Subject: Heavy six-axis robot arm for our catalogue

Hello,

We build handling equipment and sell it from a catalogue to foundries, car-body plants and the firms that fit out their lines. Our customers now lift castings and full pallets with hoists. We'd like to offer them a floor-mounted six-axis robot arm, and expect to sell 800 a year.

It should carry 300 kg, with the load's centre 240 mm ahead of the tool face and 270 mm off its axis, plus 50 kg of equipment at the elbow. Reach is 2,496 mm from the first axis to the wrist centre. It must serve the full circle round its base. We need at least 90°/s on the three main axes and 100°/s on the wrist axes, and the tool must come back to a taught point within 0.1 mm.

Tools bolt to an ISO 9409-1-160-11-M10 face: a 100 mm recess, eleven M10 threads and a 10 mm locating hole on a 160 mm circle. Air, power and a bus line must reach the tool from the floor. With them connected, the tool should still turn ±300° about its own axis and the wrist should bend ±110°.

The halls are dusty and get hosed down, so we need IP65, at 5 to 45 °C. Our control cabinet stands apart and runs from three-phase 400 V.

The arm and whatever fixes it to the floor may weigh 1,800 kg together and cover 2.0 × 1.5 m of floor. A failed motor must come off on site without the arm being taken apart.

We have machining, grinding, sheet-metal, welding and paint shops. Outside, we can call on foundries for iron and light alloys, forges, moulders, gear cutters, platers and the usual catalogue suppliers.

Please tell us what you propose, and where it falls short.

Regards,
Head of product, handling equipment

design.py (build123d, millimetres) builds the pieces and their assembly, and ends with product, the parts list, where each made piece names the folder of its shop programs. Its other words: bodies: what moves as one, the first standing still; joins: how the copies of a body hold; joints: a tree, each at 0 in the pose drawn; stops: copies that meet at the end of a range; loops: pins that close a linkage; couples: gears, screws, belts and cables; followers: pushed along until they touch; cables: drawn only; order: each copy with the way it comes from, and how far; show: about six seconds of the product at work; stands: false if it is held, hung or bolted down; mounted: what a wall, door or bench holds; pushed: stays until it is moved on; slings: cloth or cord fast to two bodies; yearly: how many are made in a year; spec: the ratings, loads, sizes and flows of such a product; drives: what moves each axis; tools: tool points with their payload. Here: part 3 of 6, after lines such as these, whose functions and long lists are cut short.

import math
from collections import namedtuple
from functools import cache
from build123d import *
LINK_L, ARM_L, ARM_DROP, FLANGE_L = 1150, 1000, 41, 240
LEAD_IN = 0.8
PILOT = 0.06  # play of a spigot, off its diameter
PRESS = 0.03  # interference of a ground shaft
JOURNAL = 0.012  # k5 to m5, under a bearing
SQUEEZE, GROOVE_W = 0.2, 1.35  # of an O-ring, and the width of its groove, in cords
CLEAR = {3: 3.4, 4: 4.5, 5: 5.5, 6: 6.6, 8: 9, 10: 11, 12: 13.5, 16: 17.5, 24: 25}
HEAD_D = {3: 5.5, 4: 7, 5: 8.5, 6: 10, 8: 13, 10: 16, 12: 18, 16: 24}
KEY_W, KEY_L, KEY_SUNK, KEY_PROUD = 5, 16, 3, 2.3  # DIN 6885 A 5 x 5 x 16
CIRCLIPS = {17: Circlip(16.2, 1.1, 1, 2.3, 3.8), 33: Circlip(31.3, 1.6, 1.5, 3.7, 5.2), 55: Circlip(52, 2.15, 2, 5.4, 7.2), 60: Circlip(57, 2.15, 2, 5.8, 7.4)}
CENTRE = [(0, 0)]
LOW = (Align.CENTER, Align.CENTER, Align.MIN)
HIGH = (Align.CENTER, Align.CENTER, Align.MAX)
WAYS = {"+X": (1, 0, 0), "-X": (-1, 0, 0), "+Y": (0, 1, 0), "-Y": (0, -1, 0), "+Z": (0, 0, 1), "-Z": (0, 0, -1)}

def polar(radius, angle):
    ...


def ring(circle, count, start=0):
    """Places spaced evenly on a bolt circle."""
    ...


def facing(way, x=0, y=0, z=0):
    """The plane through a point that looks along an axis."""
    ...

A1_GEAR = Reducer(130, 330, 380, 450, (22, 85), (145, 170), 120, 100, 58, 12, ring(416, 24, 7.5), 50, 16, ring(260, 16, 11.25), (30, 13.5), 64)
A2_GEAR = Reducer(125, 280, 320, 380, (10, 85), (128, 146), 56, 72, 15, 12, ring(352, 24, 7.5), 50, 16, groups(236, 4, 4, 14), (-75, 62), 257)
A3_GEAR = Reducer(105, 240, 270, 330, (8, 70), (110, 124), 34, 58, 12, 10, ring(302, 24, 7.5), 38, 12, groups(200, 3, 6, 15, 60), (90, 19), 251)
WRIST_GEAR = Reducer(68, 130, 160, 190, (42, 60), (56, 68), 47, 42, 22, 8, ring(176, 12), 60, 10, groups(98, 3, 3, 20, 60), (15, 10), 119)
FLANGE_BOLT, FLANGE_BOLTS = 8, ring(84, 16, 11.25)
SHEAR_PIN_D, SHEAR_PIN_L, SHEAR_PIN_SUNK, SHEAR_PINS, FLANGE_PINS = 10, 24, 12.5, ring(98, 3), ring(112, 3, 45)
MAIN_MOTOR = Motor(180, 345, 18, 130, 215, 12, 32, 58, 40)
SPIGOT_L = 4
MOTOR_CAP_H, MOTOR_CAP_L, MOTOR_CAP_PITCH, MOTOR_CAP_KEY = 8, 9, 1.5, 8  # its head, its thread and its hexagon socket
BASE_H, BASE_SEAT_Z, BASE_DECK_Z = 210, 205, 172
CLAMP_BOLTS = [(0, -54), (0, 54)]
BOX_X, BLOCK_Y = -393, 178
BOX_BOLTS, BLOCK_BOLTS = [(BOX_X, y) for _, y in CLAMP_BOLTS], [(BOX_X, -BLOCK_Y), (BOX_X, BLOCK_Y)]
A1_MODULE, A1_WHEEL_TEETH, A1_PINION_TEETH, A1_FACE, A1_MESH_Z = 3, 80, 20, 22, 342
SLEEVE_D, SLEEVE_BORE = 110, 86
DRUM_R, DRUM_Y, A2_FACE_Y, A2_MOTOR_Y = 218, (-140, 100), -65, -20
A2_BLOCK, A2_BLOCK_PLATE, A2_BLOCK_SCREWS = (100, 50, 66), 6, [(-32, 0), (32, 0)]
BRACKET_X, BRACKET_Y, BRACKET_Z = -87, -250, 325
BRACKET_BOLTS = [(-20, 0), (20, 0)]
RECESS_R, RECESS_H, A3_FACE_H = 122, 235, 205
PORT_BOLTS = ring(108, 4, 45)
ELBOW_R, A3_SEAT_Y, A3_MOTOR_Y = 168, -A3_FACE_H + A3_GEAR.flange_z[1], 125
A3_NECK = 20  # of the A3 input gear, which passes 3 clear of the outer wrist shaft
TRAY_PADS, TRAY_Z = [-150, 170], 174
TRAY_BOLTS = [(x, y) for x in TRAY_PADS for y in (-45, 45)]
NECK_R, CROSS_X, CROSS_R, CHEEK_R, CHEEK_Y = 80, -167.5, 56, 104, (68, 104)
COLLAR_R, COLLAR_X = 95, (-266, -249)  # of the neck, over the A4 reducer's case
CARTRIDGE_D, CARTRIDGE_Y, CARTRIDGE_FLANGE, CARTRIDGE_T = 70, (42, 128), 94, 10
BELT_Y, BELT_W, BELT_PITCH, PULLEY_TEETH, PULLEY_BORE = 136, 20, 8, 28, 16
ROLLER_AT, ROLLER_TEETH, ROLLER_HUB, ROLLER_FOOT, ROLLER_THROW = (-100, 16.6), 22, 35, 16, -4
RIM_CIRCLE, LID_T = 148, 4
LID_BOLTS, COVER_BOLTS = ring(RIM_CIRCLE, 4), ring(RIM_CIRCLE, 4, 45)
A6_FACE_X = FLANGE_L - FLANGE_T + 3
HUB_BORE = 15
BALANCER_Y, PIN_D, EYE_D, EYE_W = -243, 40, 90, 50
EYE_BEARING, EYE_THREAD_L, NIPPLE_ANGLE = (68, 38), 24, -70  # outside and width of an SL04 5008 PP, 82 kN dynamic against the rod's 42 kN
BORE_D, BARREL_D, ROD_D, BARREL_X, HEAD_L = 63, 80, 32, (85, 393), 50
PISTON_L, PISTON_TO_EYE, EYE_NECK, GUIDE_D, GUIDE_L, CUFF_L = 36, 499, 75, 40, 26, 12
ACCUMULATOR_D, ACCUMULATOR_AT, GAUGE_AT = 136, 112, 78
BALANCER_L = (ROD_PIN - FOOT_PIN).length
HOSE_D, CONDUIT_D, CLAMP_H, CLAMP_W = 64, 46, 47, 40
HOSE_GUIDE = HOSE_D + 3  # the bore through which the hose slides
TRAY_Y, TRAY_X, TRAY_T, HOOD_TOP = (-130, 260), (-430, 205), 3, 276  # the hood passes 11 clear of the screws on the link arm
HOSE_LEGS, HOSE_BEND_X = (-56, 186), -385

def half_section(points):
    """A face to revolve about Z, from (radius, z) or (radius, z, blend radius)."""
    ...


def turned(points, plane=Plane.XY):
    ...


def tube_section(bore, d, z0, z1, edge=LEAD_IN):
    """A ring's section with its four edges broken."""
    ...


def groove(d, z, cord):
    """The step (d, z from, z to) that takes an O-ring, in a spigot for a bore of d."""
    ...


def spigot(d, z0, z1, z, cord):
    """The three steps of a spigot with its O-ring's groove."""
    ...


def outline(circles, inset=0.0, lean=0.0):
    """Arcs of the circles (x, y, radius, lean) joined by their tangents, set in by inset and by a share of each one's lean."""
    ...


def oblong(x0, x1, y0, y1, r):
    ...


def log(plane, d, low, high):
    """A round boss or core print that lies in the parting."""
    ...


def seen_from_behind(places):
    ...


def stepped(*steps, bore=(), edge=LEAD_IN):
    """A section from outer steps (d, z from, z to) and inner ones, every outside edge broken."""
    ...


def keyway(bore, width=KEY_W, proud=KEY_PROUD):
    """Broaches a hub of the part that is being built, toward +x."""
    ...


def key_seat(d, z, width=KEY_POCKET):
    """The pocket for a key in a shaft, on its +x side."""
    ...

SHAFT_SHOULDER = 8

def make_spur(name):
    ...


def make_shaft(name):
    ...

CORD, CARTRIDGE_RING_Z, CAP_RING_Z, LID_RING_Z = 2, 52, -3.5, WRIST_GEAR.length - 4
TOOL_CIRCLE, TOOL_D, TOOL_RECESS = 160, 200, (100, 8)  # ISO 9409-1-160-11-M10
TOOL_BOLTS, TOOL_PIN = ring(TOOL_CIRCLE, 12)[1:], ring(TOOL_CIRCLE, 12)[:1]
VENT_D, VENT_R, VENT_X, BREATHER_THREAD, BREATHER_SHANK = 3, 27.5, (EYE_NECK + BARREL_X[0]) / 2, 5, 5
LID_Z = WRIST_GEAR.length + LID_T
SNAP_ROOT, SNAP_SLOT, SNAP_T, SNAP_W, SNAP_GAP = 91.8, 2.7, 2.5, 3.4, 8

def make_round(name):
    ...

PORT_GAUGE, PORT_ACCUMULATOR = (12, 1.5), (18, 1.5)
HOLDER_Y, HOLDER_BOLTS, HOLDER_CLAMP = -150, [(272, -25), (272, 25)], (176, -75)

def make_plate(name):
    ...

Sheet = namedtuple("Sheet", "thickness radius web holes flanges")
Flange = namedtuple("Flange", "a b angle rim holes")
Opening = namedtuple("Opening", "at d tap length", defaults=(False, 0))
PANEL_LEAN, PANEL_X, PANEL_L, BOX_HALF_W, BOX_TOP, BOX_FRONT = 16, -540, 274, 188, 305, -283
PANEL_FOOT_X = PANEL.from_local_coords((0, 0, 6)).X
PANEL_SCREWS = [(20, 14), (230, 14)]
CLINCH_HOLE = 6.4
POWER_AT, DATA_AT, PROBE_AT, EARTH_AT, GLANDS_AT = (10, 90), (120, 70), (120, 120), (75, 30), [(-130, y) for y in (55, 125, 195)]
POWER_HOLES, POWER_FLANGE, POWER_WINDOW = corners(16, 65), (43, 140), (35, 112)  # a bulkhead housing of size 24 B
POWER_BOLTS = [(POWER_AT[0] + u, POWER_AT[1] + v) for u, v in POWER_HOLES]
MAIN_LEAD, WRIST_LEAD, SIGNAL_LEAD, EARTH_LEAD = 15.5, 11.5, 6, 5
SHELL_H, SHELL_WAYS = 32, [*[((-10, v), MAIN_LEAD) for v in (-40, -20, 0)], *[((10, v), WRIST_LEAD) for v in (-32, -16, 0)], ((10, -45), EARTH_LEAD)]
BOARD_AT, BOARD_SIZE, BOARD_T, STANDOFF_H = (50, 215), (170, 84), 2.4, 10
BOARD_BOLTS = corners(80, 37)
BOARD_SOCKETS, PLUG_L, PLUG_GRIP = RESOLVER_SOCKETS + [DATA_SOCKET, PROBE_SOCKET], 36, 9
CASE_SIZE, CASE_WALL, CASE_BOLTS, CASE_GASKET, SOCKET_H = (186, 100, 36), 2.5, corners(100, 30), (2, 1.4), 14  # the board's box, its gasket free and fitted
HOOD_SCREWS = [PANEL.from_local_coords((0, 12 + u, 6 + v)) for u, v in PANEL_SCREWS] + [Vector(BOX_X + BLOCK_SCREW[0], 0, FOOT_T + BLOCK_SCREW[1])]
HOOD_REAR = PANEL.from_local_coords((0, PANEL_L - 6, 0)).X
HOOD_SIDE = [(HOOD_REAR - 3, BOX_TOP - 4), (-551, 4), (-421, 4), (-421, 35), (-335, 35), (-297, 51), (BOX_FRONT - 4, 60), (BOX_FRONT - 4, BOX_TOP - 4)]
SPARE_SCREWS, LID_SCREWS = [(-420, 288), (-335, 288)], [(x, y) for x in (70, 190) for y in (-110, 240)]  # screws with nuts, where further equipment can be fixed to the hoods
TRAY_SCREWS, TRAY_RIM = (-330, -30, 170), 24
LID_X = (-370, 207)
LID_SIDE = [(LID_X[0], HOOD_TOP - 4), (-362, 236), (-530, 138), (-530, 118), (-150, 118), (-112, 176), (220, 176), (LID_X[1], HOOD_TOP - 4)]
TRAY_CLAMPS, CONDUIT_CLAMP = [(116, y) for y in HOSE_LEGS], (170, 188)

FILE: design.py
COLUMN_CLAMP = (BRACKET_X, -322, 448)


def both_sides(x0, x1, y0, y1, top, side, holes):
    """The two hanging sides of a hood, which is drawn upside down; side and holes are given as (x, z) where it stands."""
    return [Flange((x0, y0), (x1, y0), 90, [(x - x0, top - z) for x, z in side], [Opening((x - x0, top - z), CLEAR[5]) for x, z in holes]),
            Flange((x1, y1), (x0, y1), 90, [(x1 - x, top - z) for x, z in side[::-1]], [Opening((x1 - x, top - z), CLEAR[5]) for x, z in holes])]


def strip(length, height):
    return [(0, 0), (0, height), (length, height), (length, 0)]


def rectangle(x0, x1, y0, y1):
    return [(x0, y0), (x1, y0), (x1, y1), (x0, y1)]


SHEETS = {
    "Connector panel": Sheet(3, 3, rectangle(6 - BOX_HALF_W, BOX_HALF_W - 6, 0, PANEL_L),
                             [Opening(POWER_AT, POWER_WINDOW[0], length=POWER_WINDOW[1]), Opening(DATA_AT, 25.2), Opening(PROBE_AT, 12.2), Opening(EARTH_AT, CLEAR[8]), *[Opening(at, 32.2) for at in GLANDS_AT], *[Opening(at, CLEAR[4]) for at in POWER_BOLTS],
                              *[Opening((BOARD_AT[0] + u, BOARD_AT[1] + v), 3, True) for u, v in BOARD_BOLTS], *[Opening((BOARD_AT[0] + u, BOARD_AT[1] + v), CLEAR[4]) for u, v in CASE_BOLTS]],
                             [Flange((6 - BOX_HALF_W, 262), (6 - BOX_HALF_W, 12), 90, strip(250, 26), [Opening((250 - u, v), CLINCH_HOLE) for u, v in PANEL_SCREWS]),
                              Flange((BOX_HALF_W - 6, 12), (BOX_HALF_W - 6, 262), 90, strip(250, 26), [Opening(at, CLINCH_HOLE) for at in PANEL_SCREWS]),
                              Flange((-120, 0), (120, 0), 90 + PANEL_LEAN, strip(240, BOX_X + 12 - PANEL_FOOT_X), [Opening((120 + y, x - PANEL_FOOT_X), CLEAR[8]) for x, y in BOX_BOLTS])]),
    "Box hood": Sheet(2, 2, rectangle(HOOD_REAR - 3, BOX_FRONT - 4, 2 - BOX_HALF_W, BOX_HALF_W - 2), [],
                      [*both_sides(HOOD_REAR - 3, BOX_FRONT - 4, 2 - BOX_HALF_W, BOX_HALF_W - 2, BOX_TOP - 4, HOOD_SIDE, [(p.X, p.Z) for p in HOOD_SCREWS] + SPARE_SCREWS),
                       Flange((BOX_FRONT - 4, -182), (BOX_FRONT - 4, 182), 90, [(0, 0), (0, 232), (82, 186), (142, 164), (222, 164), (282, 186), (364, 232), (364, 0)], [])]),
    "Hose tray": Sheet(TRAY_T, 3, rectangle(*TRAY_X, TRAY_Y[0] + 6, TRAY_Y[1] - 6),
                       [*[Opening(at, CLEAR[8]) for at in TRAY_BOLTS], *[Opening((x, y + v), CLEAR[8]) for x, y in TRAY_CLAMPS + [CONDUIT_CLAMP] for _, v in CLAMP_BOLTS]],
                       [Flange((TRAY_X[0], TRAY_Y[0] + 6), (TRAY_X[1], TRAY_Y[0] + 6), 90, strip(TRAY_X[1] - TRAY_X[0], TRAY_RIM), [Opening((x - TRAY_X[0], 14), CLINCH_HOLE) for x in TRAY_SCREWS]),
                        Flange((TRAY_X[1], TRAY_Y[1] - 6), (TRAY_X[0], TRAY_Y[1] - 6), 90, strip(TRAY_X[1] - TRAY_X[0], TRAY_RIM), [Opening((TRAY_X[1] - x, 14), CLINCH_HOLE) for x in TRAY_SCREWS])]),
    "Hose hood": Sheet(2, 2, rectangle(*LID_X, 2 - TRAY_Y[1], -TRAY_Y[0] - 2), [Opening(at, CLEAR[5]) for at in seen_from_behind(LID_SCREWS)], both_sides(*LID_X, 2 - TRAY_Y[1], -TRAY_Y[0] - 2, HOOD_TOP - 4, LID_SIDE, [(x, TRAY_Z + 20) for x in TRAY_SCREWS])),
    "Hose bracket": Sheet(5, 5, rectangle(-36, 36, COLUMN_CLAMP[1] - BRACKET_Y + 10, 16), [Opening(at, CLEAR[8]) for at in BRACKET_BOLTS],
                          [Flange((-36, COLUMN_CLAMP[1] - BRACKET_Y + 10), (36, COLUMN_CLAMP[1] - BRACKET_Y + 10), 90, [(0, 0), (0, 30), (16, 70), (16, 190), (56, 190), (56, 70), (72, 30), (72, 0)],
                                  [Opening((36, COLUMN_CLAMP[2] + v - BRACKET_Z - 5), CLEAR[8]) for _, v in CLAMP_BOLTS])]),
}


def bend_axis(sheet, flange):
    return Axis((*flange.a, sheet.thickness + sheet.radius), Vector(*flange.a) - Vector(*flange.b))


def flange_plane(sheet, flange):
    """The flange's outer face once it is bent: x along the bend, y outward, z out of the metal."""
    flat = Plane((*flange.a, 0), x_dir=Vector(*flange.b) - Vector(*flange.a), z_dir=(0, 0, -1))
    axis = bend_axis(sheet, flange)
    return Plane(Pos(axis.position) * Location((0, 0, 0), axis.direction, flange.angle) * Pos(-axis.position) * flat.location)


def pierced(points, holes):
    with BuildSketch() as face:
        add(Face(Wire.make_polygon(points)))
        for hole in holes:
            with Locations(hole.at):
                RectangleRounded(hole.d, hole.length, 4, mode=Mode.SUBTRACT) if hole.length else Circle(hole.d / 2, mode=Mode.SUBTRACT)
    return face.sketch


def make_sheet(name):
    sheet = SHEETS[name]
    with BuildPart() as piece:
        extrude(pierced(sheet.web, sheet.holes), sheet.thickness, dir=(0, 0, 1))
        for flange in sheet.flanges:
            edge = Face(Wire.make_polygon([(*flange.a, 0), (*flange.b, 0), (*flange.b, sheet.thickness), (*flange.a, sheet.thickness)]))
            revolve(edge, bend_axis(sheet, flange), flange.angle)
            plane = flange_plane(sheet, flange)
            extrude(plane * pierced(flange.rim, flange.holes), sheet.thickness, dir=-plane.z_dir)
    return piece.part


def make_resolver_board():
    with BuildPart() as board:
        extrude(pierced(rectangle(-BOARD_SIZE[0] / 2, BOARD_SIZE[0] / 2, -BOARD_SIZE[1] / 2, BOARD_SIZE[1] / 2), [Opening(at, 3.2) for at in BOARD_BOLTS]), BOARD_T, dir=(0, 0, 1))
    return board.part


# ---------------------------------------------------------------- The made pieces that come from the tables above
def make_a1_wheel():
    return make_spur("A1 wheel")


def make_a1_pinion():
    return make_spur("A1 pinion")


def make_a4_wheel():
    return make_spur("A4 wheel")


def make_a5_wheel():
    return make_spur("A5 wheel")


def make_a6_wheel():
    return make_spur("A6 wheel")


def make_a4_pinion():
    return make_spur("A4 pinion")


def make_a5_pinion():
    return make_spur("A5 pinion")


def make_a6_pinion():
    return make_spur("A6 pinion")


def make_a4_shaft():
    return make_shaft("A4 shaft")


def make_a5_shaft():
    return make_shaft("A5 shaft")


def make_a5_shaft_end():
    return make_shaft("A5 shaft end")


def make_a6_shaft():
    return make_shaft("A6 shaft")


def make_cross_shaft():
    return make_shaft("Cross shaft")


def make_cable_tube():
    return make_round("Cable tube")


def make_wrist_root():
    return make_round("Wrist root")


def make_cartridge():
    return make_round("Cartridge")


def make_trunnion():
    return make_round("Trunnion")


def make_bearing_hub():
    return make_round("Bearing hub")


def make_a4_lid():
    return make_round("A4 lid")


def make_a5_lid():
    return make_round("A5 lid")


def make_swivel_cap():
    return make_round("Swivel cap")


def make_tool_flange():
    return make_round("Tool flange")


def make_stop_bar():
    return make_round("Stop bar")


def make_stop_pin():
    return make_round("Stop pin")


def make_balancer_pin():
    return make_round("Balancer pin")


def make_balancer_stud():
    return make_round("Balancer stud")


def make_balancer_barrel():
    return make_round("Balancer barrel")


def make_balancer_cap():
    return make_round("Balancer cap")


def make_balancer_rod():
    return make_round("Balancer rod")


def make_rod_guide():
    return make_round("Rod guide")


def make_piston():
    return make_round("Piston")


def make_floor_plate():
    return make_plate("Floor plate")


def make_motor_plate():
    return make_plate("Motor plate")


def make_balancer_eye():
    return make_plate("Balancer eye")


def make_balancer_head():
    return make_plate("Balancer head")


def make_pin_keeper():
    return make_plate("Pin keeper")


def make_stud_keeper():
    return make_plate("Stud keeper")


def make_stop_slider():
    return make_plate("Stop slider")


def make_gauge_block():
    return make_plate("Gauge block")


def make_hood_block():
    return make_plate("Hood block")


def make_port_cover():
    return make_plate("Port cover")


def make_hose_holder():
    return make_plate("Hose holder")


def make_connector_panel():
    return make_sheet("Connector panel")


def make_box_hood():
    return make_sheet("Box hood")


def make_hose_tray():
    return make_sheet("Hose tray")


def make_hose_hood():
    return make_sheet("Hose hood")


def make_hose_bracket():
    return make_sheet("Hose bracket")


# ---------------------------------------------------------------- Bought: reducers
def make_ring(bore, d, z0, z1, edge=0.3):
    with BuildPart() as piece:
        revolve(half_section(tube_section(bore, d, z0, z1, edge)), Axis.Z)
    return piece.part


def bores(at, d, z0, z1, mode=Mode.SUBTRACT):
    with Locations(*[(*p, z0) for p in at]):
        Cylinder(d / 2, z1 - z0, align=LOW, mode=mode)


def make_o_ring(d, cord, z=0):
    """At its free size; d is its inside."""
    with BuildPart() as piece:
        with Locations((0, 0, z)):
            Torus((d + cord) / 2, cord / 2)
    return piece.part


def make_spigot_ring(d, z, cord=CORD):
    return make_o_ring(groove(d, z, cord)[0], cord, z)


def case_ring(gear):
    """Bore, place and cord of the O-ring on a reducer's spigot."""
    return (gear.body, LID_RING_Z, CORD) if gear is WRIST_GEAR else (gear.body, gear.flange_z[1] + 10, 3)


def face_ring(gear):
    """Inside, cord and place of the O-ring in a carrier's face."""
    d, cord = (116, 2.5) if gear is WRIST_GEAR else (gear.carrier - 100, 3)
    return d, cord, cord * (0.5 - SQUEEZE)


def reducer_levels(gear):
    """Where the discs begin and end, where the carrier ends, and the width of a main bearing."""
    return [round(gear.length * share) for share in (0.34, 0.62, 0.82, 0.13)]


def ring_pins(gear):
    """Their number and diameter. The ratio is 1 + crank gear / sun x pins."""
    count = round((gear.ratio - 1) * gear.sun / (gear.crank_at - gear.sun))
    return count, min(round(gear.race[1] / 20), math.floor(4 * gear.race[1] / count))


def posts(gear, grow):
    """The carrier's three posts, between the cranks."""
    r0, r1, r = max(gear.bore / 2 + 10, gear.crank_at * 0.9), gear.race[0] - 1, gear.race[0] / 9
    return [Face(outline([(*polar(r0 + r, turn), r), *[(*polar(r1 - r, turn + a), r) for a in (-22, 0, 22)]], -grow)) for turn in (60, 180, 300)]


def make_reducer_case(gear):
    low, high, _, _ = reducer_levels(gear)
    (z0, z1), inner, (count, pin) = gear.flange_z, gear.race[1], ring_pins(gear)
    front = 4 if gear is WRIST_GEAR else 8
    with BuildPart() as case:
        outer = [(gear.body - PILOT, front, z0)] * (z0 > front) + [(gear.flange, z0, z1), *spigot(gear.body, z1, gear.length, *case_ring(gear)[1:])]
        revolve(half_section(stepped(*outer, bore=[(2 * inner, front, low), (2 * inner - pin, low, high), (2 * inner, high, gear.length)], edge=0.6)), Axis.Z)
        bores(ring(2 * inner - pin, count), pin, low, high, Mode.ADD)
        bores(gear.case_at, CLEAR[gear.case_bolt], z0, z1)
        angle, z = gear.notch
        with Locations(Rot(0, 0, angle) * Pos((gear.flange if z0 < z < z1 else gear.body) / 2, 0, z) * Rot(0, 0, 45)):
            Box(3, 3, 14, mode=Mode.SUBTRACT)
        if gear is WRIST_GEAR:
            bores(LID_BOLTS + COVER_BOLTS, 6, gear.length - 12, gear.length)
        else:
            r = HEAD_D[gear.case_bolt] / 2 + 1.5  # scallops for the screws' heads
            extrude([Plane.XY.offset(z0) * Face(outline([(u, v, r), (u * 1.1, v * 1.1, r + 0.5)])) for u, v in gear.case_at], gear.head_z - z0, dir=(0, 0, 1), mode=Mode.SUBTRACT)
    return case.part


def make_reducer_carrier(gear, tapped=None):
    """Output flange, posts and hold plate; with `tapped` it has threads in its face, else through holes. The last one, at A6, is closed."""
    low, high, top, race = reducer_levels(gear)
    closed, (d, cord, _) = tapped is FLANGE_BOLTS, face_ring(gear)
    bolt = FLANGE_BOLT if closed else gear.bolt
    with BuildPart() as carrier:
        revolve(half_section(stepped((gear.carrier - PILOT, 0, low - race), (2 * gear.race[0], low - race, low), bore=[(gear.bore, 0, low)])), Axis.Z)
        revolve(half_section(tube_section(gear.bore, 2 * gear.race[0], high, top)), Axis.Z)
        for post in posts(gear, 0):
            extrude(Plane.XY.offset(low) * post, high - low, dir=(0, 0, 1))
        bores(ring(2 * gear.crank_at, 3), gear.crank_at * 0.44, low - race * 0.8, top)
        if gear is WRIST_GEAR:
            bores(FLANGE_PINS if closed else SHEAR_PINS, SHEAR_PIN_D, 0, SHEAR_PIN_SUNK)
        if closed:
            bores(CENTRE, gear.bore + 4, 0, 6, Mode.ADD)
        else:
            revolve(half_section(rectangle((d + cord * (1 - GROOVE_W)) / 2, (d + cord * (1 + GROOVE_W)) / 2, 0, cord * (1 - SQUEEZE))), Axis.Z, mode=Mode.SUBTRACT)
        if not tapped:  # clear of the inner ring of the bearing that its face holds in
            bores(CENTRE, 64, 0, 1)
        bores(tapped, bolt, 0, 1.6 * bolt + 2) if tapped else bores(gear.at, CLEAR[gear.bolt], 0, top)
    return carrier.part


def make_reducer_disc(gear):
    low, high, _, _ = reducer_levels(gear)
    thick, pin = (high - low) / 2 - 0.4, ring_pins(gear)[1]
    with BuildPart() as disc:
        revolve(half_section(tube_section(gear.bore, 2 * (gear.race[1] - pin) - 0.6, 0, thick, 0.3)), Axis.Z)
        for post in posts(gear, 1.5):
            extrude(post, thick, dir=(0, 0, 1), mode=Mode.SUBTRACT)
        bores(ring(2 * gear.crank_at, 3), gear.crank_at * 0.56, 0, thick)
    return disc.part


def make_reducer_crank(gear):
    """A crankshaft with its roller bearings and its spur gear."""
    low, high, top, race = reducer_levels(gear)
    journal = gear.crank_at * 0.44
    with BuildPart() as crank:
        revolve(half_section(stepped((journal, low - race * 0.8, low + 0.2), (gear.crank_at * 0.56, low + 0.2, high - 0.2), (journal, high - 0.2, top + 1), (2 * (gear.crank_at - gear.sun) - 1, top + 1, gear.length - 2), edge=0.4)), Axis.Z)
    return crank.part


def make_main_bearing(gear):
    inner, outer = gear.race
    race = reducer_levels(gear)[3]
    with BuildPart() as bearing:
        revolve(half_section(tube_section(2 * inner, 2 * outer, 0, race, 0.5)), Axis.Z)
        for z in (0, race):  # the cage lies sunk between the rings
            with Locations((0, 0, z)):
                Torus((inner + outer) / 2, (outer - inner) / 6, mode=Mode.SUBTRACT)
    return bearing.part


LIP = 0.14  # the share of its section by which a lip is squeezed


def make_reducer_seal(gear):
    """The seal between carrier and case, with its lip at its free size."""
    (z0, z1), r0, r1 = (5, 12) if gear is WRIST_GEAR else (9, 19), gear.carrier / 2, gear.race[1]
    lip = r0 - LIP * (r1 - r0)
    with BuildPart() as seal:
        revolve(half_section([(r0, z0), (r1, z0), (r1, z1), (r0, z1), (lip, z1 - 2), (lip, z1 - 4)]), Axis.Z)
    return seal.part


def make_reducer_lid(gear):
    """The case's end plate, which guides the tip of the input gear."""
    with BuildPart() as lid:
        add(make_ring(20, gear.body - 18, gear.length, gear.length + LID_T, 0.5))
        bores(ring(gear.race[0] * 2, 6), 24, gear.length, gear.length + LID_T)
    return lid.part


# Two ball bearings in the carrier take the tooth force at A1 and the belt's pull at A5: bore, width and places
INPUT_BEARINGS = {"A1": (95, 13, (14, 92)), "A5": (25, 12, (10, 42))}


def make_input_bearing(axis, gear):
    bore, width, _ = INPUT_BEARINGS[axis]
    return make_ring(bore + 0.04, gear.bore, 0, width, 0.6)


def make_input_gear(axis):
    """The reducer's input: a hollow sleeve at A1 and A4, a long pinion shaft at A2 and A3, a short one at A5 and A6."""
    gear = {"A1": A1_GEAR, "A2": A2_GEAR, "A3": A3_GEAR}.get(axis, WRIST_GEAR)
    top, end, sun = reducer_levels(gear)[2] + 1, gear.length - 2, 2 * gear.sun
    mesh, a2_motor, a3_motor = A1_MESH_Z - BASE_SEAT_Z, A2_FACE_Y - A2_MOTOR_Y + SHAFT_SHOULDER, A3_FACE_H + A3_MOTOR_Y - SHAFT_SHOULDER
    journal, width, (first, second) = INPUT_BEARINGS.get(axis, INPUT_BEARINGS["A5"])
    carried = [(journal, first - 1, first + width + 0.1), (journal + 6, first + width + 0.1, second - 0.1), (journal, second - 0.1, top)]
    steps, bore, key = {
        "A1": ([*carried, (sun, top, mesh), (SLEEVE_D + PRESS, mesh, mesh + A1_FACE)], [(SLEEVE_BORE, first - 1, mesh + A1_FACE)], None),
        "A2": ([(gear.bore - 6, a2_motor, 24), (sun - 4, 24, top), (sun, top, end), (19.9, end, gear.length + LID_T)], (), (MAIN_MOTOR.shaft, 10, 3.3, a2_motor, a2_motor + 52)),
        "A3": ([(sun, top, end), (25, end, end + 22), (A3_NECK, end + 22, a3_motor - 60), (48, a3_motor - 60, a3_motor)], (), (MAIN_MOTOR.shaft, 10, 3.3, a3_motor - 52, a3_motor)),
        "A4": ([(sun - 1, top - 8, top), (sun, top, 69), (75, 69, LID_Z), (70 + JOURNAL, LID_Z, 100)], [(37, top - 8, 74), (55, 74, 100)], (55, KEY_W, KEY_PROUD, 74, 100)),
        "A5": ([*carried, (sun, top, end), (25, end, LID_Z + 1), (PULLEY_BORE + PRESS, LID_Z + 1, LID_Z + 22)], (), None),
        "A6": ([(sun, top - 5, end), (28, end, A6_FACE_X - CARTRIDGE_Y[1] - 1)], (), (PULLEY_BORE, KEY_W, KEY_PROUD, A6_FACE_X - 157, A6_FACE_X - CARTRIDGE_Y[1] - 1)),
    }[axis]
    with BuildPart() as shaft:
        revolve(half_section(stepped(*steps, bore=bore, edge=0.5)), Axis.Z)
        if key:
            d, width, proud, z0, z1 = key
            bores(CENTRE, d, z0, z1)
            with Locations((0, 0, z0)):
                Box(d / 2 + proud, width, z1 - z0, align=(Align.MIN, Align.CENTER, Align.MIN), mode=Mode.SUBTRACT)
        elif axis == "A1":
            with Locations((SLEEVE_D / 2, 0, mesh + A1_FACE / 2)):
                Box(6, 9.98, A1_FACE - 4)
        else:
            with Locations((PULLEY_BORE / 2, 0, LID_Z + 11)):
                Box(4, KEY_W - 0.02, KEY_L)
    return shaft.part


# ---------------------------------------------------------------- Bought: servo motors (flange on z = 0, shaft toward -z)
def motor_levels(motor):
    """Where the stator begins and ends, where the brake ends and where the resolver ends."""
    return [round(motor.length * share) for share in (0.13, 0.66, 0.84, 0.95)]


def motor_ring(motor):
    """Bore, place and cord of the O-ring on its spigot."""
    return motor.spigot, -2.1, 1.5


def motor_sockets(motor):
    """Mouths of the power and the resolver plug, which look toward the flange."""
    return [(side * motor.side * 0.14, motor.side / 2 + 17, motor.length * 0.84 - 48) for side in (-1, 1)]


MOTOR_PLUGS, MOTOR_PLUG_GRIP, MOTOR_PLUG_L = (23, 17), 10, 38  # the threads of the power and the resolver plug


def make_motor_plug(d, lead):
    """Its nut, and its sleeve with the cable's gland; the socket's mouth is on z = 0."""
    return make_solid_round((d + 5, -MOTOR_PLUG_GRIP + 1, 10), (d + 1, 10, MOTOR_PLUG_L - 10), (d - 2, MOTOR_PLUG_L - 10, MOTOR_PLUG_L), bore=[(d, -MOTOR_PLUG_GRIP + 1, 0), (lead, 0, MOTOR_PLUG_L)])


def make_motor_housing(motor):
    front, back, brake, resolver = motor_levels(motor)
    side, journal = motor.side, motor.shaft + 6
    with BuildPart() as housing:
        with BuildSketch():
            Rectangle(side, side)
            Circle(side * 0.675, mode=Mode.INTERSECT)
        extrude(amount=motor.flange_t)
        with BuildSketch(Plane.XY.offset(motor.flange_t)):
            RectangleRounded(side - 3, side - 3, 6)
            with GridLocations(side, side, 2, 2):
                RectangleRounded(side * 0.33, side * 0.33, side * 0.07, mode=Mode.SUBTRACT)
        extrude(amount=brake - motor.flange_t)
        with BuildSketch(Plane.XY.offset(brake)):
            RegularPolygon(side * 0.44, 8, major_radius=False, rotation=22.5)
        extrude(amount=motor.length - brake)
        chamfer(housing.edges().group_by(Axis.Z)[-1], side / 30)
        for way in ("+X", "-X"):  # a screw in each flank
            add(turned(tube_section(0, 12, side / 2 - 3, side / 2 + 1.5, 1), facing(way, z=back - 10)))
        for d, z0, z1 in spigot(motor.spigot, -SPIGOT_L, 0, *motor_ring(motor)[1:]):
            bores(CENTRE, d, z0, z1, Mode.ADD)
        for (x, y, z), d in zip(motor_sockets(motor), MOTOR_PLUGS):
            bores([(x, y)], d, z, z + MOTOR_PLUG_GRIP, Mode.ADD)
            bores([(x, y)], d + 3, z + MOTOR_PLUG_GRIP, z + 44, Mode.ADD)
            with Locations((x, y - 10, z + 32)):
                Box(d + 3, 24, 22)
        bores(ring(motor.circle, 4, 45), CLEAR[motor.bolt], 0, motor.flange_t)
        room = [(journal + 0.2, -SPIGOT_L, 4), (2 * journal, 4, 20), (side * 0.86, 20, back + 4), (side * 0.7, back + 4, brake - 18), (2 * journal, brake - 18, brake), (side * 0.5, brake, resolver),
                (motor.cap, resolver, motor.length)]
        for d, z0, z1 in room:
            bores(CENTRE, d, z0, z1)
    return housing.part


def make_motor_cap(motor):
    """It closes the way to the shaft's rear end; the seal under its head is not drawn"""
    with BuildPart() as cap:
        revolve(half_section(stepped((motor.cap, -MOTOR_CAP_L, 0), (motor.side / 4, 0, MOTOR_CAP_H))), Axis.Z)
        with BuildSketch(Plane.XY.offset(MOTOR_CAP_H)):
            RegularPolygon(MOTOR_CAP_KEY / 2, 6, major_radius=False)
        extrude(amount=-MOTOR_CAP_KEY, mode=Mode.SUBTRACT)
    return cap.part


def make_motor_stator(motor):
    front, back, _, _ = motor_levels(motor)
    with BuildPart() as stator:
        revolve(half_section(stepped((motor.side * 0.78, front - 6, front + 12), (motor.side * 0.86, front + 12, back - 16), (motor.side * 0.78, back - 16, back + 2), bore=[(motor.side * 0.56 + 1.5, front - 6, back + 2)], edge=3)), Axis.Z)
    return stator.part


def make_motor_rotor(motor):
    front, back, _, resolver = motor_levels(motor)
    key_w = 10 if motor is MAIN_MOTOR else 8
    with BuildPart() as rotor:
        revolve(half_section(stepped((motor.shaft + PRESS, -motor.shaft_l, -SHAFT_SHOULDER), (motor.shaft + 6, -SHAFT_SHOULDER, front + 12), (motor.side * 0.56, front + 12, back - 16), (motor.shaft + 6, back - 16, resolver - 2))), Axis.Z)
        with BuildSketch(Plane((motor.shaft / 2 - 2, 0, -SHAFT_SHOULDER - 16), x_dir=(0, 0, 1), z_dir=(1, 0, 0))):
            SlotOverall(26, key_w - 0.02)
        extrude(amount=5)
    return rotor.part


def make_motor_brake(motor):
    """Magnet body, armature and friction disc."""
    _, back, brake, _ = motor_levels(motor)
    z0, z1 = back + 5, brake - 18
    with BuildPart() as piece:
        revolve(half_section(stepped((motor.side * 0.66, z0, z0 + 3), (motor.side * 0.56, z0 + 3, z0 + 6), (motor.side * 0.7, z0 + 6, z1), bore=[(motor.shaft + 6.4, z0, z1)], edge=0.5)), Axis.Z)
    return piece.part


def make_motor_resolver(motor):
    _, _, brake, resolver = motor_levels(motor)
    return make_ring(motor.shaft + 7, motor.side * 0.5, brake + 3, resolver - 3, 1)


def make_motor_bearing(motor):
    return make_ring(motor.shaft + 6.04, 2 * (motor.shaft + 6), 0, 16, 0.8)


# ---------------------------------------------------------------- Bought: bearings, gears, belts, fasteners
BEARINGS = {"6203": (17, 40, 12), "6203 2RS": (17, 40, 12), "61903 2RS": (17, 30, 7), "61814": (70, 90, 10), "6011": (55, 90, 18), "6307": (35, 80, 21), "6014 2RS": (70, 110, 20)}  # open where they run in oil
NEEDLES = {"HK1712": (17, 23, 12), "HK3520": (35, 42, 20)}
SEALS = {"A1": (80, 100, 10), "A3": (25, 35, 7), "A4": (55, 80, 8), "A5": (70, 90, 10), "Cartridge": (20, 34, 7), "Pulley": (25, 32, 4), "Inner": (17, 23, 3), "Rod": (32, 40, 7), "Piston": (54, 63, 7.5)}


def make_bearing(size, inner):
    """The cage and the seals lie sunk between the rings, and go with the outer one."""
    bore, d, width = BEARINGS[size]
    split, rim = (bore + share * (d - bore) for share in (0.32, 0.68))
    if inner:
        return make_ring(bore, split, 0, width)
    with BuildPart() as outer:
        add(make_ring(rim, d, 0, width))
        add(make_ring(split + 0.04, rim + 2, 0.4, width - 0.4))
    return outer.part


def make_needle_bearing(size):
    bore, d, width = NEEDLES[size]
    return make_ring(bore + 0.03, d, 0, width)


def make_eye_bearing():
    """Two rows of rollers between two seals, greased through the groove round its middle; drawn as one ring"""
    d, width = EYE_BEARING
    return make_solid_round((d, 0, width / 2 - 2), (d - 2, width / 2 - 2, width / 2 + 2), (d, width / 2 + 2, width), bore=[(PIN_D + 0.02, 0, width)])


def make_circlip(d):
    """As it sits in its groove, open toward -y."""
    clip = CIRCLIPS[d]
    r, gap = clip.root / 2, clip.lug - 0.5
    with BuildPart() as circlip:
        with BuildSketch():
            with Locations((0, 0.2 * clip.width)):
                Circle(r + 0.8 * clip.width)
            with Locations((0, -r)):
                Rectangle(3 * gap, 2 * clip.lug)
            Circle(r + clip.lug, mode=Mode.INTERSECT)
            Circle(r, mode=Mode.SUBTRACT)
            Rectangle(gap, 2 * r, align=(Align.CENTER, Align.MAX), mode=Mode.SUBTRACT)
            with Locations(*[(side * gap, -math.sqrt((r + 0.55 * clip.lug) ** 2 - gap ** 2)) for side in (1, -1)]):
                Circle(clip.lug / 5, mode=Mode.SUBTRACT)
        extrude(amount=clip.thickness)
    return circlip.part


def make_snap_ring():
    """As it sits in its groove, open toward -y."""
    with BuildPart() as snap_ring:
        with BuildSketch():
            Circle(SNAP_ROOT / 2)
            Circle(SNAP_ROOT / 2 - SNAP_W, mode=Mode.SUBTRACT)
            Rectangle(SNAP_GAP, SNAP_ROOT, align=(Align.CENTER, Align.MAX), mode=Mode.SUBTRACT)
        extrude(amount=SNAP_T)
    return snap_ring.part


def make_spring_pin():
    """ISO 8752, as it sits; its middle is the origin."""
    with BuildPart() as pin:
        add(make_ring(SHEAR_PIN_D - 4, SHEAR_PIN_D + 0.02, -SHEAR_PIN_L / 2, SHEAR_PIN_L / 2, 0.6))
        Box(SHEAR_PIN_D, 1, SHEAR_PIN_L, align=(Align.MIN, Align.CENTER, Align.CENTER), mode=Mode.SUBTRACT)
    return pin.part


def make_diamond_pin(size):
    """Its shank is round; its head bears toward y, and is relieved toward x."""
    r, waist, land = size.shank / 2, size.waist / 2, size.land / 2
    tip = math.sqrt((size.head / 2) ** 2 - land ** 2) * waist / (waist - land)
    with BuildPart() as pin:
        add(make_solid_round((size.head, 0, size.length)))
        with BuildSketch():
            Polygon((waist, 0), (0, tip), (-waist, 0), (0, -tip), align=None)
        extrude(amount=size.length, mode=Mode.INTERSECT)
        revolve(half_section([(0, 0), (r - LEAD_IN, 0), (r, LEAD_IN), (r, size.sunk), (0, size.sunk)]), Axis.Z)
    return pin.part


def make_seal(name):
    """At its free size, open toward +z."""
    bore, d, width = SEALS[name]
    r0, r1 = bore / 2, d / 2
    lip, wall = min(LIP * (r1 - r0), 1.3), min(1.4, (r1 - r0) / 3)
    inner, outer = (0.1, lip) if name == "Piston" else (lip, 0.1)
    with BuildPart() as seal:
        revolve(half_section([(r0, 0.5), (r0 + 0.5, 0), (r1 - 0.3, 0), (r1, 0.3), (r1 + outer, 0.55 * width), (r1 + outer, width), (r1 - wall, width), (r1 - wall, 0.3 * width),
                              (r0 + wall, 0.3 * width), (r0 + wall, 0.85 * width), (r0 - inner, 0.85 * width), (r0 - inner, 0.45 * width)]), Axis.Z)
    return seal.part


def make_mitre_gear(gear, bore=HUB_BORE, back=None, boss=0):
    """A straight mitre gear: its apex is the origin, its back toward +z, a tooth and the keyway toward +x. boss: how far its hub stands out in front."""
    back, m, cone = back or gear.back, gear.module, gear.module * gear.teeth / math.sqrt(2)
    on_cone = lambda height, share=1: ((cone + height) / math.sqrt(2) * share, (cone - height) / math.sqrt(2) * share)
    toe, hub, nose = 1 - gear.face / cone, max(gear.hub, bore + 16) / 2, bore / 2 + 4.5
    base = cone * math.cos(math.radians(20))
    involute = lambda r: math.tan(math.acos(base / max(r, base))) - math.acos(base / max(r, base))
    half_gap = lambda h: math.degrees(math.sqrt(2) * ((math.pi * m + 0.5) / (4 * cone) + involute(cone + h) - involute(cone)))
    heights = [-1.25 * m, -0.5 * m, 0, 0.5 * m, 1.1 * m]
    near, far = ([(*polar(z * (cone + h) / (cone - h), side * half_gap(h)), z) for side, rows in ((1, heights), (-1, heights[::-1])) for h in rows] for z in (cone * 0.3, cone))
    gap = Solid(Shell([Face(Wire.make_polygon(p)) for p in (near, far, *[(near[k - 1], near[k], far[k], far[k - 1]) for k in range(len(near))])]))
    front, heel = on_cone(-2 * m, toe), on_cone(-2 * m)
    with BuildPart() as mitre:
        face = max(front[1], back - 25) if bore > HUB_BORE else front[1] - boss
        step = [(front[0], face)] if face > front[1] else [(front[0] - 1, face)] if boss else []
        revolve(half_section([(bore / 2, face), *step, front, on_cone(m, toe), on_cone(m), heel, (hub, heel[1]), (hub, back - 1.5), (nose, back - 1.5), (nose, back), (bore / 2, back)]), Axis.Z)
        with PolarLocations(0, gear.teeth, 180 / gear.teeth):
            add(gap, mode=Mode.SUBTRACT)
        keyway(bore)
    return mitre.part


PULLEY_R, ROLLER_R = (count * BELT_PITCH / (2 * math.pi) for count in (PULLEY_TEETH, ROLLER_TEETH))
PITCH_LINE, BELT_BACK, BELT_TOOTH = 0.69, 1.5, 4.8
PULLEY_TIP = PULLEY_R - PITCH_LINE
BELT_PATH = [(0, 0, PULLEY_R), (*ROLLER_AT, ROLLER_R), (CROSS_X, 0, PULLEY_R)]
ROLLER_Z, ROLLER_TOP, ROLLER_SEAT = BELT_Y - CHEEK_Y[1] - 1, 54, 47


def make_pulley(flanged):
    """The flanged one guides the belt; over the plain one it slides on and off. Two set screws draw its slit taper bush into the cone, which makes a press fit on the keyed shaft."""
    z0, z1 = BELT_Y - 1, BELT_Y + BELT_W + 1
    rim = [(75, z0 - 1.5, z0), (2 * PULLEY_TIP, z0, z1), (75, z1, z1 + 1.5)] if flanged else [(2 * PULLEY_TIP, z0, z1)]
    with BuildPart() as pulley:
        revolve(half_section(stepped(*rim, bore=[(PULLEY_BORE, rim[0][1], rim[-1][2])], edge=0.3)), Axis.Z)
        bores(ring(2 * PULLEY_TIP - 1.8, PULLEY_TEETH, -math.degrees(CROSS_X % BELT_PITCH / PULLEY_R) * flanged), BELT_TOOTH + 0.5, z0, z1)
        keyway(PULLEY_BORE)
        add(make_ring(37.5, 38.5, z1 - 1, z1 + 2, 0.1), mode=Mode.SUBTRACT)
        bores(ring(38, 2, 90), 6.4, z1 - 3, z1 + 2)
        with Locations((-19, 0, z0 - 2)):
            Box(19, 1.2, BELT_W + 6, align=(Align.MIN, Align.CENTER, Align.MIN), mode=Mode.SUBTRACT)
    return pulley.part

def make_belt():
    path = outline(BELT_PATH)
    count = round(path.length / BELT_PITCH)
    with BuildPart() as belt:
        with BuildSketch():
            add(Face(outline(BELT_PATH, -BELT_BACK), [outline(BELT_PATH, PITCH_LINE)]))
            with Locations(*[path @ (k / count) + Vector(0, 0, PITCH_LINE + 0.9).cross(path % (k / count)) for k in range(count)]):
                Circle(BELT_TOOTH / 2)
        extrude(amount=BELT_W)
    return belt.part


def make_roller():
    """Its two sealed ball bearings are not drawn"""
    pulley, span, wrap = outline(BELT_PATH).edges()[:3]
    lead = wrap.position_at(0) - Vector(*ROLLER_AT)
    first = math.degrees(math.atan2(lead.Y, lead.X) - (pulley.length + span.length) % BELT_PITCH / ROLLER_R)
    with BuildPart() as roller:
        add(make_ring(ROLLER_HUB + 0.04, 2 * (ROLLER_R - PITCH_LINE), ROLLER_Z + 0.5, ROLLER_TOP - 1))
        bores(ring(2 * (ROLLER_R - PITCH_LINE) - 1.8, ROLLER_TEETH, first), BELT_TOOTH + 0.5, ROLLER_Z, ROLLER_TOP)
    return roller.part


def make_roller_hub():
    """Turned about the screw by the two holes in its face, it sets the belt's tension."""
    with BuildPart() as hub:
        bores([(ROLLER_THROW, 0)], ROLLER_FOOT, 0, ROLLER_Z, Mode.ADD)
        add(make_ring(0, ROLLER_HUB, ROLLER_Z - 0.4, ROLLER_TOP, 0.2))
        add([make_ring(0, ROLLER_HUB + 3, z0, z0 + 0.8, 0.2) for z0 in (ROLLER_Z - 0.4, ROLLER_TOP - 0.9)])  # the roller runs between these collars
        bores([(4, -10), (4, 10)], 4, ROLLER_SEAT, ROLLER_TOP)
        bores([(ROLLER_THROW, 0)], CLEAR[6], 0, ROLLER_SEAT)
        bores([(ROLLER_THROW, 0)], 11, ROLLER_SEAT, ROLLER_TOP)
    return hub.part


def make_key():
    with BuildPart() as key:
        extrude(key_seat(2 * KEY_SUNK, 0, KEY_W), KEY_W)
    return key.part


def make_screw(d, length):
    """ISO 4762."""
    with BuildPart() as screw:
        revolve(half_section([(0, -length), (d / 2 - d / 20, -length), (d / 2, d / 20 - length), (d / 2, 0), (HEAD_D[d] / 2, 0), (HEAD_D[d] / 2, 0.9 * d), (HEAD_D[d] / 2 - 0.1 * d, d), (0, d)]), Axis.Z)
        with BuildSketch(Plane.XY.offset(d)):
            RegularPolygon(0.41 * d, 6, major_radius=False)
        extrude(amount=-0.55 * d, mode=Mode.SUBTRACT)
    return screw.part


def make_hexagon(across, height, d, shank, bore=0, nose=None):
    """A hexagon on z = 0 with a thread below: bolts, nuts, standoffs, glands and valves. nose: (d, height) above it."""
    with BuildPart() as piece:
        with BuildSketch():
            RegularPolygon(across / 2, 6, major_radius=False)
        extrude(amount=height)
        if shank:
            bores(CENTRE, d, -shank, 0, Mode.ADD)
        if nose:
            revolve(half_section(stepped((nose[0], height - 1, height + nose[1]), edge=nose[0] / 8)), Axis.Z)
        if bore:
            bores(CENTRE, bore, -shank, 100)
    return piece.part


GREASE_NIPPLE_D = 6  # thread, major diameter
GREASE_NIPPLE_DEEP = 5.5  # length of the thread
GREASE_NIPPLE_AF = 7  # hexagon, across flats
GREASE_NIPPLE_BODY = 3  # height of the hexagon
GREASE_NIPPLE_ANGLE = 0  # the head's lean from the thread's axis
GREASE_NIPPLE_Z = 3  # height at which the head's axis leaves the thread's
GREASE_NIPPLE_OUT = 0  # along the head's axis to its foot
GREASE_NIPPLE_HEAD = 6.5  # diameter of the head's bead, which the coupler grips


def make_grease_nipple_nipple():
    lean = math.radians(GREASE_NIPPLE_ANGLE)
    along = (math.sin(lean), 0, math.cos(lean))
    with BuildPart() as nipple:
        Cylinder(GREASE_NIPPLE_D / 2, GREASE_NIPPLE_DEEP, align=(Align.CENTER, Align.CENTER, Align.MAX))
        chamfer(nipple.edges().group_by(Axis.Z)[0], 0.6)
        with BuildSketch():
            RegularPolygon(GREASE_NIPPLE_AF / 2, 6, major_radius=False, rotation=30)  # a flat faces +x
        extrude(amount=GREASE_NIPPLE_BODY)
        with BuildSketch(Plane(origin=(0, 0, GREASE_NIPPLE_Z), x_dir=(along[2], 0, -along[0]), z_dir=(0, -1, 0))):  # half the head
            f = GREASE_NIPPLE_OUT
            Polygon((0, 0), (3, 0), (3, f), (2.45, f + 1.4), (2.45, f + 2.8), (GREASE_NIPPLE_HEAD / 2, f + 3.8), (GREASE_NIPPLE_HEAD / 2, f + 4.9), (1.6, f + 7.5), (0, f + 7.5), align=None)
        revolve(axis=Axis((0, 0, GREASE_NIPPLE_Z), along))
        with Locations(Plane(origin=(0, 0, GREASE_NIPPLE_Z), x_dir=(along[2], 0, -along[0]), z_dir=along).offset(GREASE_NIPPLE_OUT + 7.5)):
            Cylinder(1, 1, mode=Mode.SUBTRACT)
            with Locations((0, 0, -0.9)):
                Sphere(0.9)  # the ball that closes it
        with Locations((0, 0, -GREASE_NIPPLE_DEEP)):
            Cylinder(1.25, GREASE_NIPPLE_DEEP + GREASE_NIPPLE_Z, align=(Align.CENTER, Align.CENTER, Align.MIN), mode=Mode.SUBTRACT)
    return nipple.part


def make_plug(d, length):
    """A headless taper plug, its top on z = 0."""
    with BuildPart() as plug:
        Cylinder(d / 2, length, align=HIGH)
        with BuildSketch():
            RegularPolygon(d / 4, 6, major_radius=False)
        extrude(amount=-length / 2, mode=Mode.SUBTRACT)
    return plug.part


def make_standoff():
    with BuildPart() as standoff:
        add(make_hexagon(5.5, STANDOFF_H, 3, 4))
        bores(CENTRE, 3, STANDOFF_H - 6, STANDOFF_H)
    return standoff.part


def make_clinch_nut():
    """Its knurled shank lies in the sheet, below z = 0."""
    with BuildPart() as nut:
        bores(CENTRE, 9, 0, 3, Mode.ADD)
        bores(CENTRE, CLINCH_HOLE + 0.04, -2.8, 0, Mode.ADD)
        bores(CENTRE, 5, -2.8, 3)
    return nut.part


LUG_T, LUG_L = 1.2, 22


def make_earth_lug():
    """A crimped ring lug; its barrel points along +x."""
    with BuildPart() as lug:
        extrude(Face(outline([(0, 0, 6), (12, 0, 3)])), LUG_T, dir=(0, 0, 1))
        add(turned(tube_section(EARTH_LEAD - 0.8, EARTH_LEAD + 1.2, 11, LUG_L, 0.2), facing("+X", z=3.2)))
        bores(CENTRE, 6.4, 0, LUG_T)
    return lug.part


def make_block_buffer():
    """A polyurethane block, bonded to a steel plate on which its screws bear; drawn as one piece"""
    with BuildPart() as buffer:
        with BuildSketch():
            RectangleRounded(*A2_BLOCK[:2], 4)
        extrude(amount=A2_BLOCK[2])
        chamfer(buffer.edges().group_by(Axis.Z)[-1], 2)
        bores(A2_BLOCK_SCREWS, CLEAR[8], 0, A2_BLOCK_PLATE)
        bores(A2_BLOCK_SCREWS, 15, A2_BLOCK_PLATE, A2_BLOCK[2])
    return buffer.part


def make_set_screw(d, length):
    """ISO 4026."""
    with BuildPart() as screw:
        revolve(half_section(stepped((d, -length, 0), edge=0.06 * d)), Axis.Z)
        with BuildSketch():
            RegularPolygon(d / 4, 6, major_radius=False)
        extrude(amount=-0.6 * d, mode=Mode.SUBTRACT)
    return screw.part


def make_solid_round(*steps, bore=()):
    with BuildPart() as piece:
        revolve(half_section(stepped(*steps, bore=bore)), Axis.Z)
    return piece.part


# ---------------------------------------------------------------- Bought: balancer fittings, dress pack, connectors
BELLOWS_L = BALANCER_L - EYE_NECK - BARREL_X[1] - HEAD_L


def make_breather():
    """Its porous nose closes the bore."""
    with BuildPart() as breather:
        add(make_hexagon(8, 3, BREATHER_THREAD, BREATHER_SHANK, nose=(7, 8)))
        bores(CENTRE, VENT_D, -BREATHER_SHANK, 9)
    return breather.part


def make_accumulator():
    r, thread = ACCUMULATOR_D / 2, PORT_ACCUMULATOR[0] / 2
    with BuildPart() as vessel:
        revolve(half_section([(4, -12), (thread, -12), (thread, 0), (18, 0), (18, 24), (r, 44, 62), (r, 172, 62), (12, 182), (12, 192), (0, 192), (0, 176), (r - 6, 167, 56), (r - 6, 49, 56), (4, 26)]), Axis.Z)
    return vessel.part


def make_gauge():
    with BuildPart() as gauge:
        revolve(half_section([(0, -12), (PORT_GAUGE[0] / 2, -12), (PORT_GAUGE[0] / 2, 0), (10, 0), (10, 12), (31.5, 12, 3), (31.5, 40, 2), (28, 40), (28, 38), (0, 38)]), Axis.Z)
    return gauge.part


def make_bellows():
    """One cuff lies on the rod guide and the other on the rod."""
    first, last, guide, rod = CUFF_L + 1, BELLOWS_L - CUFF_L - 2, GUIDE_D / 2 + 2, ROD_D / 2
    inside = [(guide, 0), (guide, first), *[(25 if k % 2 else 19, first + (last - first) * k / 14) for k in range(1, 14)], (rod, last), (rod, BELLOWS_L)]
    with BuildPart() as bellows:
        revolve(half_section([*[(r + 2, z) for r, z in inside], *inside[::-1]]), Axis.Z)
    return bellows.part


def make_hose_clip(d):
    """DIN 3017: a band 9 wide and its worm housing."""
    with BuildPart() as clip:
        add(make_ring(d, d + 1.6, 0, 9, 0.2))
        with Locations(facing("+Y", d / 2 + 4.6, z=4.5).location):
            Cylinder(4.2, 20)
    return clip.part


def hose_ring(plane, d=HOSE_D):
    """The ring that grips the hose, with a bead at each end."""
    r, w = d / 2, CLAMP_W / 2
    return turned([(r, -w), (r + 11, -w), (r + 11, 6 - w), (r + 8, 8 - w), (r + 8, w - 8), (r + 11, w - 6), (r + 11, w), (r, w)], plane)


def make_hose_clamp(d=HOSE_D, half=None):
    """half: only its foot or its cap."""
    with BuildPart() as clamp:
        with BuildSketch():
            RectangleRounded(CLAMP_W - 4, 128, 8)
        extrude(amount=8)
        Box(CLAMP_W - 16, d - 12, CLAMP_H - d / 3, align=LOW)
        add(hose_ring(facing("+X", z=CLAMP_H), d))
        with Locations(facing("+X", z=CLAMP_H).location):
            Cylinder(d / 2, 60, mode=Mode.SUBTRACT)
        with Locations((0, 0, CLAMP_H + d / 2 + 6)):
            Box(20, 26, 8, align=LOW)
        bores(CLAMP_BOLTS, CLEAR[8], 0, 8)
        if half:
            split(bisect_by=Plane.XY.offset(CLAMP_H), keep=half)
    return clamp.part


BAND_X, BAND_W, BAND_SKIRT, BAND_R, BAND_TURN, BAND_HOSE = -235, 16, 20, 102, 125, 150
BAND_BOLTS = [(0, -112), (0, 112)]


def make_band(upper):
    """Half of the band round the fork's neck, split on z = 0; its skirt lies over the collar. The upper half carries the ring through which the hose slides."""
    rear, front = -BAND_W / 2 - BAND_SKIRT, BAND_W / 2
    with BuildPart() as band:
        add(turned(tube_section(0, 2 * BAND_R, rear, front, 2), facing("+X")))
        Box(BAND_W, 2 * BAND_BOLTS[1][1] + 18, 26)
        if upper:
            Box(BAND_W, 36, BAND_HOSE - HOSE_D / 2 - 4, align=LOW)
            add(hose_ring(facing("+X", z=BAND_HOSE), HOSE_GUIDE))
        else:
            with Locations(facing("+X", rear).location * Rot(0, 0, -WRIST_GEAR.notch[0] - BAND_TURN - 90) * Pos(BAND_R, 0)):
                Box(30, 20, 15, align=LOW, mode=Mode.SUBTRACT)  # a notch for the gauge cartridge of A4
        add(turned([(0, rear), (COLLAR_R + 2, rear), (COLLAR_R + 2, -front), (NECK_R, -front), (NECK_R, front), (0, front)], facing("+X")), mode=Mode.SUBTRACT)
        split(bisect_by=Plane.XY.offset(1))
        bores(BAND_BOLTS, CLEAR[8] if upper else 8, 0, 14)
    return band.part


def make_hose_return():
    """The hose's loop; z = 0 is the hose's middle. The incoming leg is clamped, and the outgoing one slides in a guide. A coil spring round the hose, 1100 long when free and 860
    as fitted, stands between a collar on the hose and that guide: the wrist draws out up to 600 against it. Drawn at rest as one piece"""
    bend, middle, r = (HOSE_LEGS[1] - HOSE_LEGS[0]) / 2, sum(HOSE_LEGS) / 2, HOSE_D / 2
    (guide_x, out), (clamp_x, back) = TRAY_CLAMPS
    seat, coil = guide_x - CLAMP_W / 2, ((0, -2), (0.3, 4), (0.6, 4), (0.9, -2))
    with BuildPart() as loop:
        coils = [(90 + 10 * (k + share), proud) for k in range(18) for share, proud in coil] + [(270, -2)]
        add(Solid.make_loft([Pos(HOSE_BEND_X, middle) * Rot(0, 0, turn) * (facing("+Y", bend) * Wire.make_circle(r + proud)) for turn, proud in coils], ruled=True))
        pitch = (seat - 4 - HOSE_BEND_X) / 22
        leg = [(r + proud, HOSE_BEND_X + pitch * (k + share)) for k in range(22) for share, proud in coil]
        add(turned([(0, HOSE_BEND_X), *leg, (r + 6, seat - 4), (r + 6, seat), (r, seat), (r, LID_X[1]), (0, LID_X[1])], facing("+X", y=out)))
        add(turned(stepped((HOSE_D + 12, HOSE_BEND_X, HOSE_BEND_X + 20), (HOSE_D, HOSE_BEND_X + 20, LID_X[1])), facing("+X", y=back)))
        with Locations(*[facing("+X", clamp_x + side * (CLAMP_W / 2 + 2.2), back).location for side in (1, -1)]):
            Cylinder(r + 3, 4)  # the ribs between which the clamp shuts
    return loop.part


def make_hose_protector():
    with BuildPart() as protector:
        revolve(half_section([(HOSE_D / 2, -18), (HOSE_D / 2 + 9, -18, 8), (HOSE_D / 2 + 9, 18, 8), (HOSE_D / 2, 18)]), Axis.Z)
    return protector.part


BALL_X, BALL_Z, SPOUT_L, EARTH_WAY = -12, 22, 48, polar(39, -70)
SPOUT = Pos(BALL_X, 0, BALL_Z) * Rot(0, -35, 0)


def make_conduit_holder():
    """A flange with a ball, in which the conduit's end can lean; the earth lead comes back out through a grommet beside it."""
    with BuildPart() as holder:
        extrude(Face(outline([(*PORT_BOLTS[3], 9), (0, 0, 45), (*PORT_BOLTS[1], 9), (0, 0, 45)])), 4, dir=(0, 0, 1))
        add(turned([(0, 4), (30, 4), (33, BALL_Z, 40), (27, BALL_Z + 22), (0, BALL_Z + 22)], facing("+Z", BALL_X)))
        with Locations(SPOUT):
            Cylinder(CONDUIT_D / 2 + 5, SPOUT_L, align=LOW)
            Cylinder(CONDUIT_D / 2, 2 * SPOUT_L, mode=Mode.SUBTRACT)
        bores(PORT_BOLTS[1::2], CLEAR[6], 0, 4)
        bores([EARTH_WAY], EARTH_LEAD + 0.2, 0, 4)
    return holder.part


CHANGER_T, CHANGER_SEAT, CHANGER_BOLTS = 62, 20, TOOL_BOLTS[:5] + TOOL_BOLTS[6:]
MODULE_Y, AIR_PORTS, AIR_PORT_L = -152, [(8, 30), (32, 30)], 16  # the outer face of the air and signal module, and its two push-in fittings
MODULE_PLUG = Pos(-30, MODULE_Y - 20, 32) * Rot(20, 0, 0)


def make_tool_changer():
    """Robot side of the tool changer, with its air and signal modules; it stands on the flange's face."""
    with BuildPart() as changer:
        revolve(half_section(stepped((TOOL_RECESS[0] - PILOT, -6, 0), (192, 0, 24), (184, 24, 30), (196, 30, CHANGER_T), (96, CHANGER_T, 84), (80, 84, 102), edge=1.5)), Axis.Z)
        with Locations((HOLDER_Y, 0, 8)):
            Box(62, 90, 54, align=(Align.MIN, Align.CENTER, Align.MIN))
        with Locations((0, MODULE_Y + 30, 14), (0, 108, 14)):
            Box(96, 60, 56, align=LOW)
        add([log(facing("-Y", x, MODULE_Y, z), 17, 0, AIR_PORT_L) for x, z in AIR_PORTS])
        bores([(-26, -132), (26, -132)], 22, 70, 96, Mode.ADD)
        bores(ring(TOOL_CIRCLE, 2), 18, CHANGER_T, 96, Mode.ADD)
        bores(CHANGER_BOLTS, CLEAR[10], 0, CHANGER_SEAT)
        bores(CHANGER_BOLTS, 18, CHANGER_SEAT, 102)
        bores(TOOL_PIN, 10.05, 0, 12)
        with Locations(*[facing("+X", HOLDER_Y, z, x - FLANGE_L).location for x, z in HOLDER_BOLTS]):
            Cylinder(4, 16, align=LOW, mode=Mode.SUBTRACT)
    return changer.part


def make_module_plug():
    """The angled plug of the signal module."""
    x, _, z = MODULE_PLUG.position
    with BuildPart() as plug:
        add(log(facing("-Y", x, MODULE_Y, z), 20, 0, 20))
        add(turned(stepped((26, -16, 30), (18, 30, 88), edge=2), Plane(MODULE_PLUG)))
    return plug.part


def case_outline(inset):
    return outline(oblong(-CASE_SIZE[0] / 2, CASE_SIZE[0] / 2, -CASE_SIZE[1] / 2, CASE_SIZE[1] / 2, 6), inset)


def make_board_box():
    """Open toward the panel, on which its four lugs stand; one M12 socket over each socket of the board.
    Their pigtails are plugged into the board before the box is screwed down."""
    rim, top = CASE_GASKET[1], CASE_SIZE[2]
    with BuildPart() as box:
        extrude(Plane.XY.offset(rim) * Face(case_outline(0)), top - rim, dir=(0, 0, 1))
        with Locations(*[(u * 0.96, v, rim + 1) for u, v in CASE_BOLTS]):
            Box(9, 10, 6, align=LOW)
        bores(CASE_BOLTS, 12, 0, 9, Mode.ADD)
        extrude(Face(case_outline(CASE_WALL)), top - CASE_WALL, dir=(0, 0, 1), mode=Mode.SUBTRACT)
        bores(CASE_BOLTS, 4, 0, 7)
        bores(BOARD_SOCKETS, 17, top, top + 3, Mode.ADD)
        bores(BOARD_SOCKETS, 12, top, top + SOCKET_H, Mode.ADD)
    return box.part


def make_box_gasket():
    with BuildPart() as gasket:
        extrude(Face(case_outline(0), [case_outline(CASE_WALL)]), CASE_GASKET[0], dir=(0, 0, 1))
    return gasket.part


def make_power_connector():
    """The panel's housing with the cabinet's plug locked on it."""
    with BuildPart() as connector:
        with BuildSketch():
            RectangleRounded(*POWER_FLANGE, 4)
        extrude(amount=4)
        with BuildSketch(Plane.XY.offset(-14)):
            RectangleRounded(POWER_WINDOW[0] - 1, POWER_WINDOW[1] - 1, 4)
        extrude(amount=44)
        with BuildSketch(Plane.XY.offset(30)):
            RectangleRounded(43, 120, 6)
        extrude(amount=62, taper=2)
        with Locations(facing("-Y", y=-40, z=66).location):
            Cylinder(16, 34, align=LOW)
        bores(POWER_HOLES, CLEAR[4], 0, 4)
    return connector.part


def make_back_shell():
    """It closes the connector's rear; the gasket under its flange is not drawn"""
    with BuildPart() as shell:
        with BuildSketch():
            RectangleRounded(POWER_FLANGE[0] + 4, POWER_FLANGE[1], 4)
        extrude(amount=4)
        with BuildSketch():
            RectangleRounded(POWER_FLANGE[0] + 4, POWER_WINDOW[1] + 6, 6)
        extrude(amount=SHELL_H)
        with BuildSketch():
            RectangleRounded(POWER_FLANGE[0] - 2, POWER_WINDOW[1], 4)
        extrude(amount=SHELL_H - 8, mode=Mode.SUBTRACT)
        bores(POWER_HOLES, CLEAR[4], 0, 4)
        for at, d in SHELL_WAYS:
            bores([at], d, 0, SHELL_H)
    return shell.part


# ---------------------------------------------------------------- Where each copy stands, and the order in which they go together
PLACES, BODIES, JOINS = {}, {"base": []}, []


def fit(body, piece, *places):
    """Notes copies of a piece on a body, and gives their names."""
    first = len(PLACES.setdefault(piece, []))
    PLACES[piece] += places
    names = [f"{piece}-{first + k + 1}" for k in range(len(places))]
    BODIES.setdefault(body, []).extend(names)
    return names


def way(frame, axis="+Z"):
    return [round(v, 6) for v in (frame * Pos(*WAYS[axis])).position - frame.position]


def put(names, frame, travel, axis="+Z"):
    """A step: the copies come in from that axis of the frame."""
    return {"put": names, "from": way(frame, axis), "travel": travel}


def led(names, frame, *moves):
    """A step with several straight moves in the frame, from the place outward."""
    return {"put": names, "path": [[round(v, 3) for v in (frame * Pos(*move)).position - frame.position] for move in moves]}


def group(name, steps, frame, travel, axis="+Z"):
    """Steps that are done on a bench, and the step that brings the whole in."""
    return [{"group": name, "steps": steps}, put(["@" + name], frame, travel, axis)]
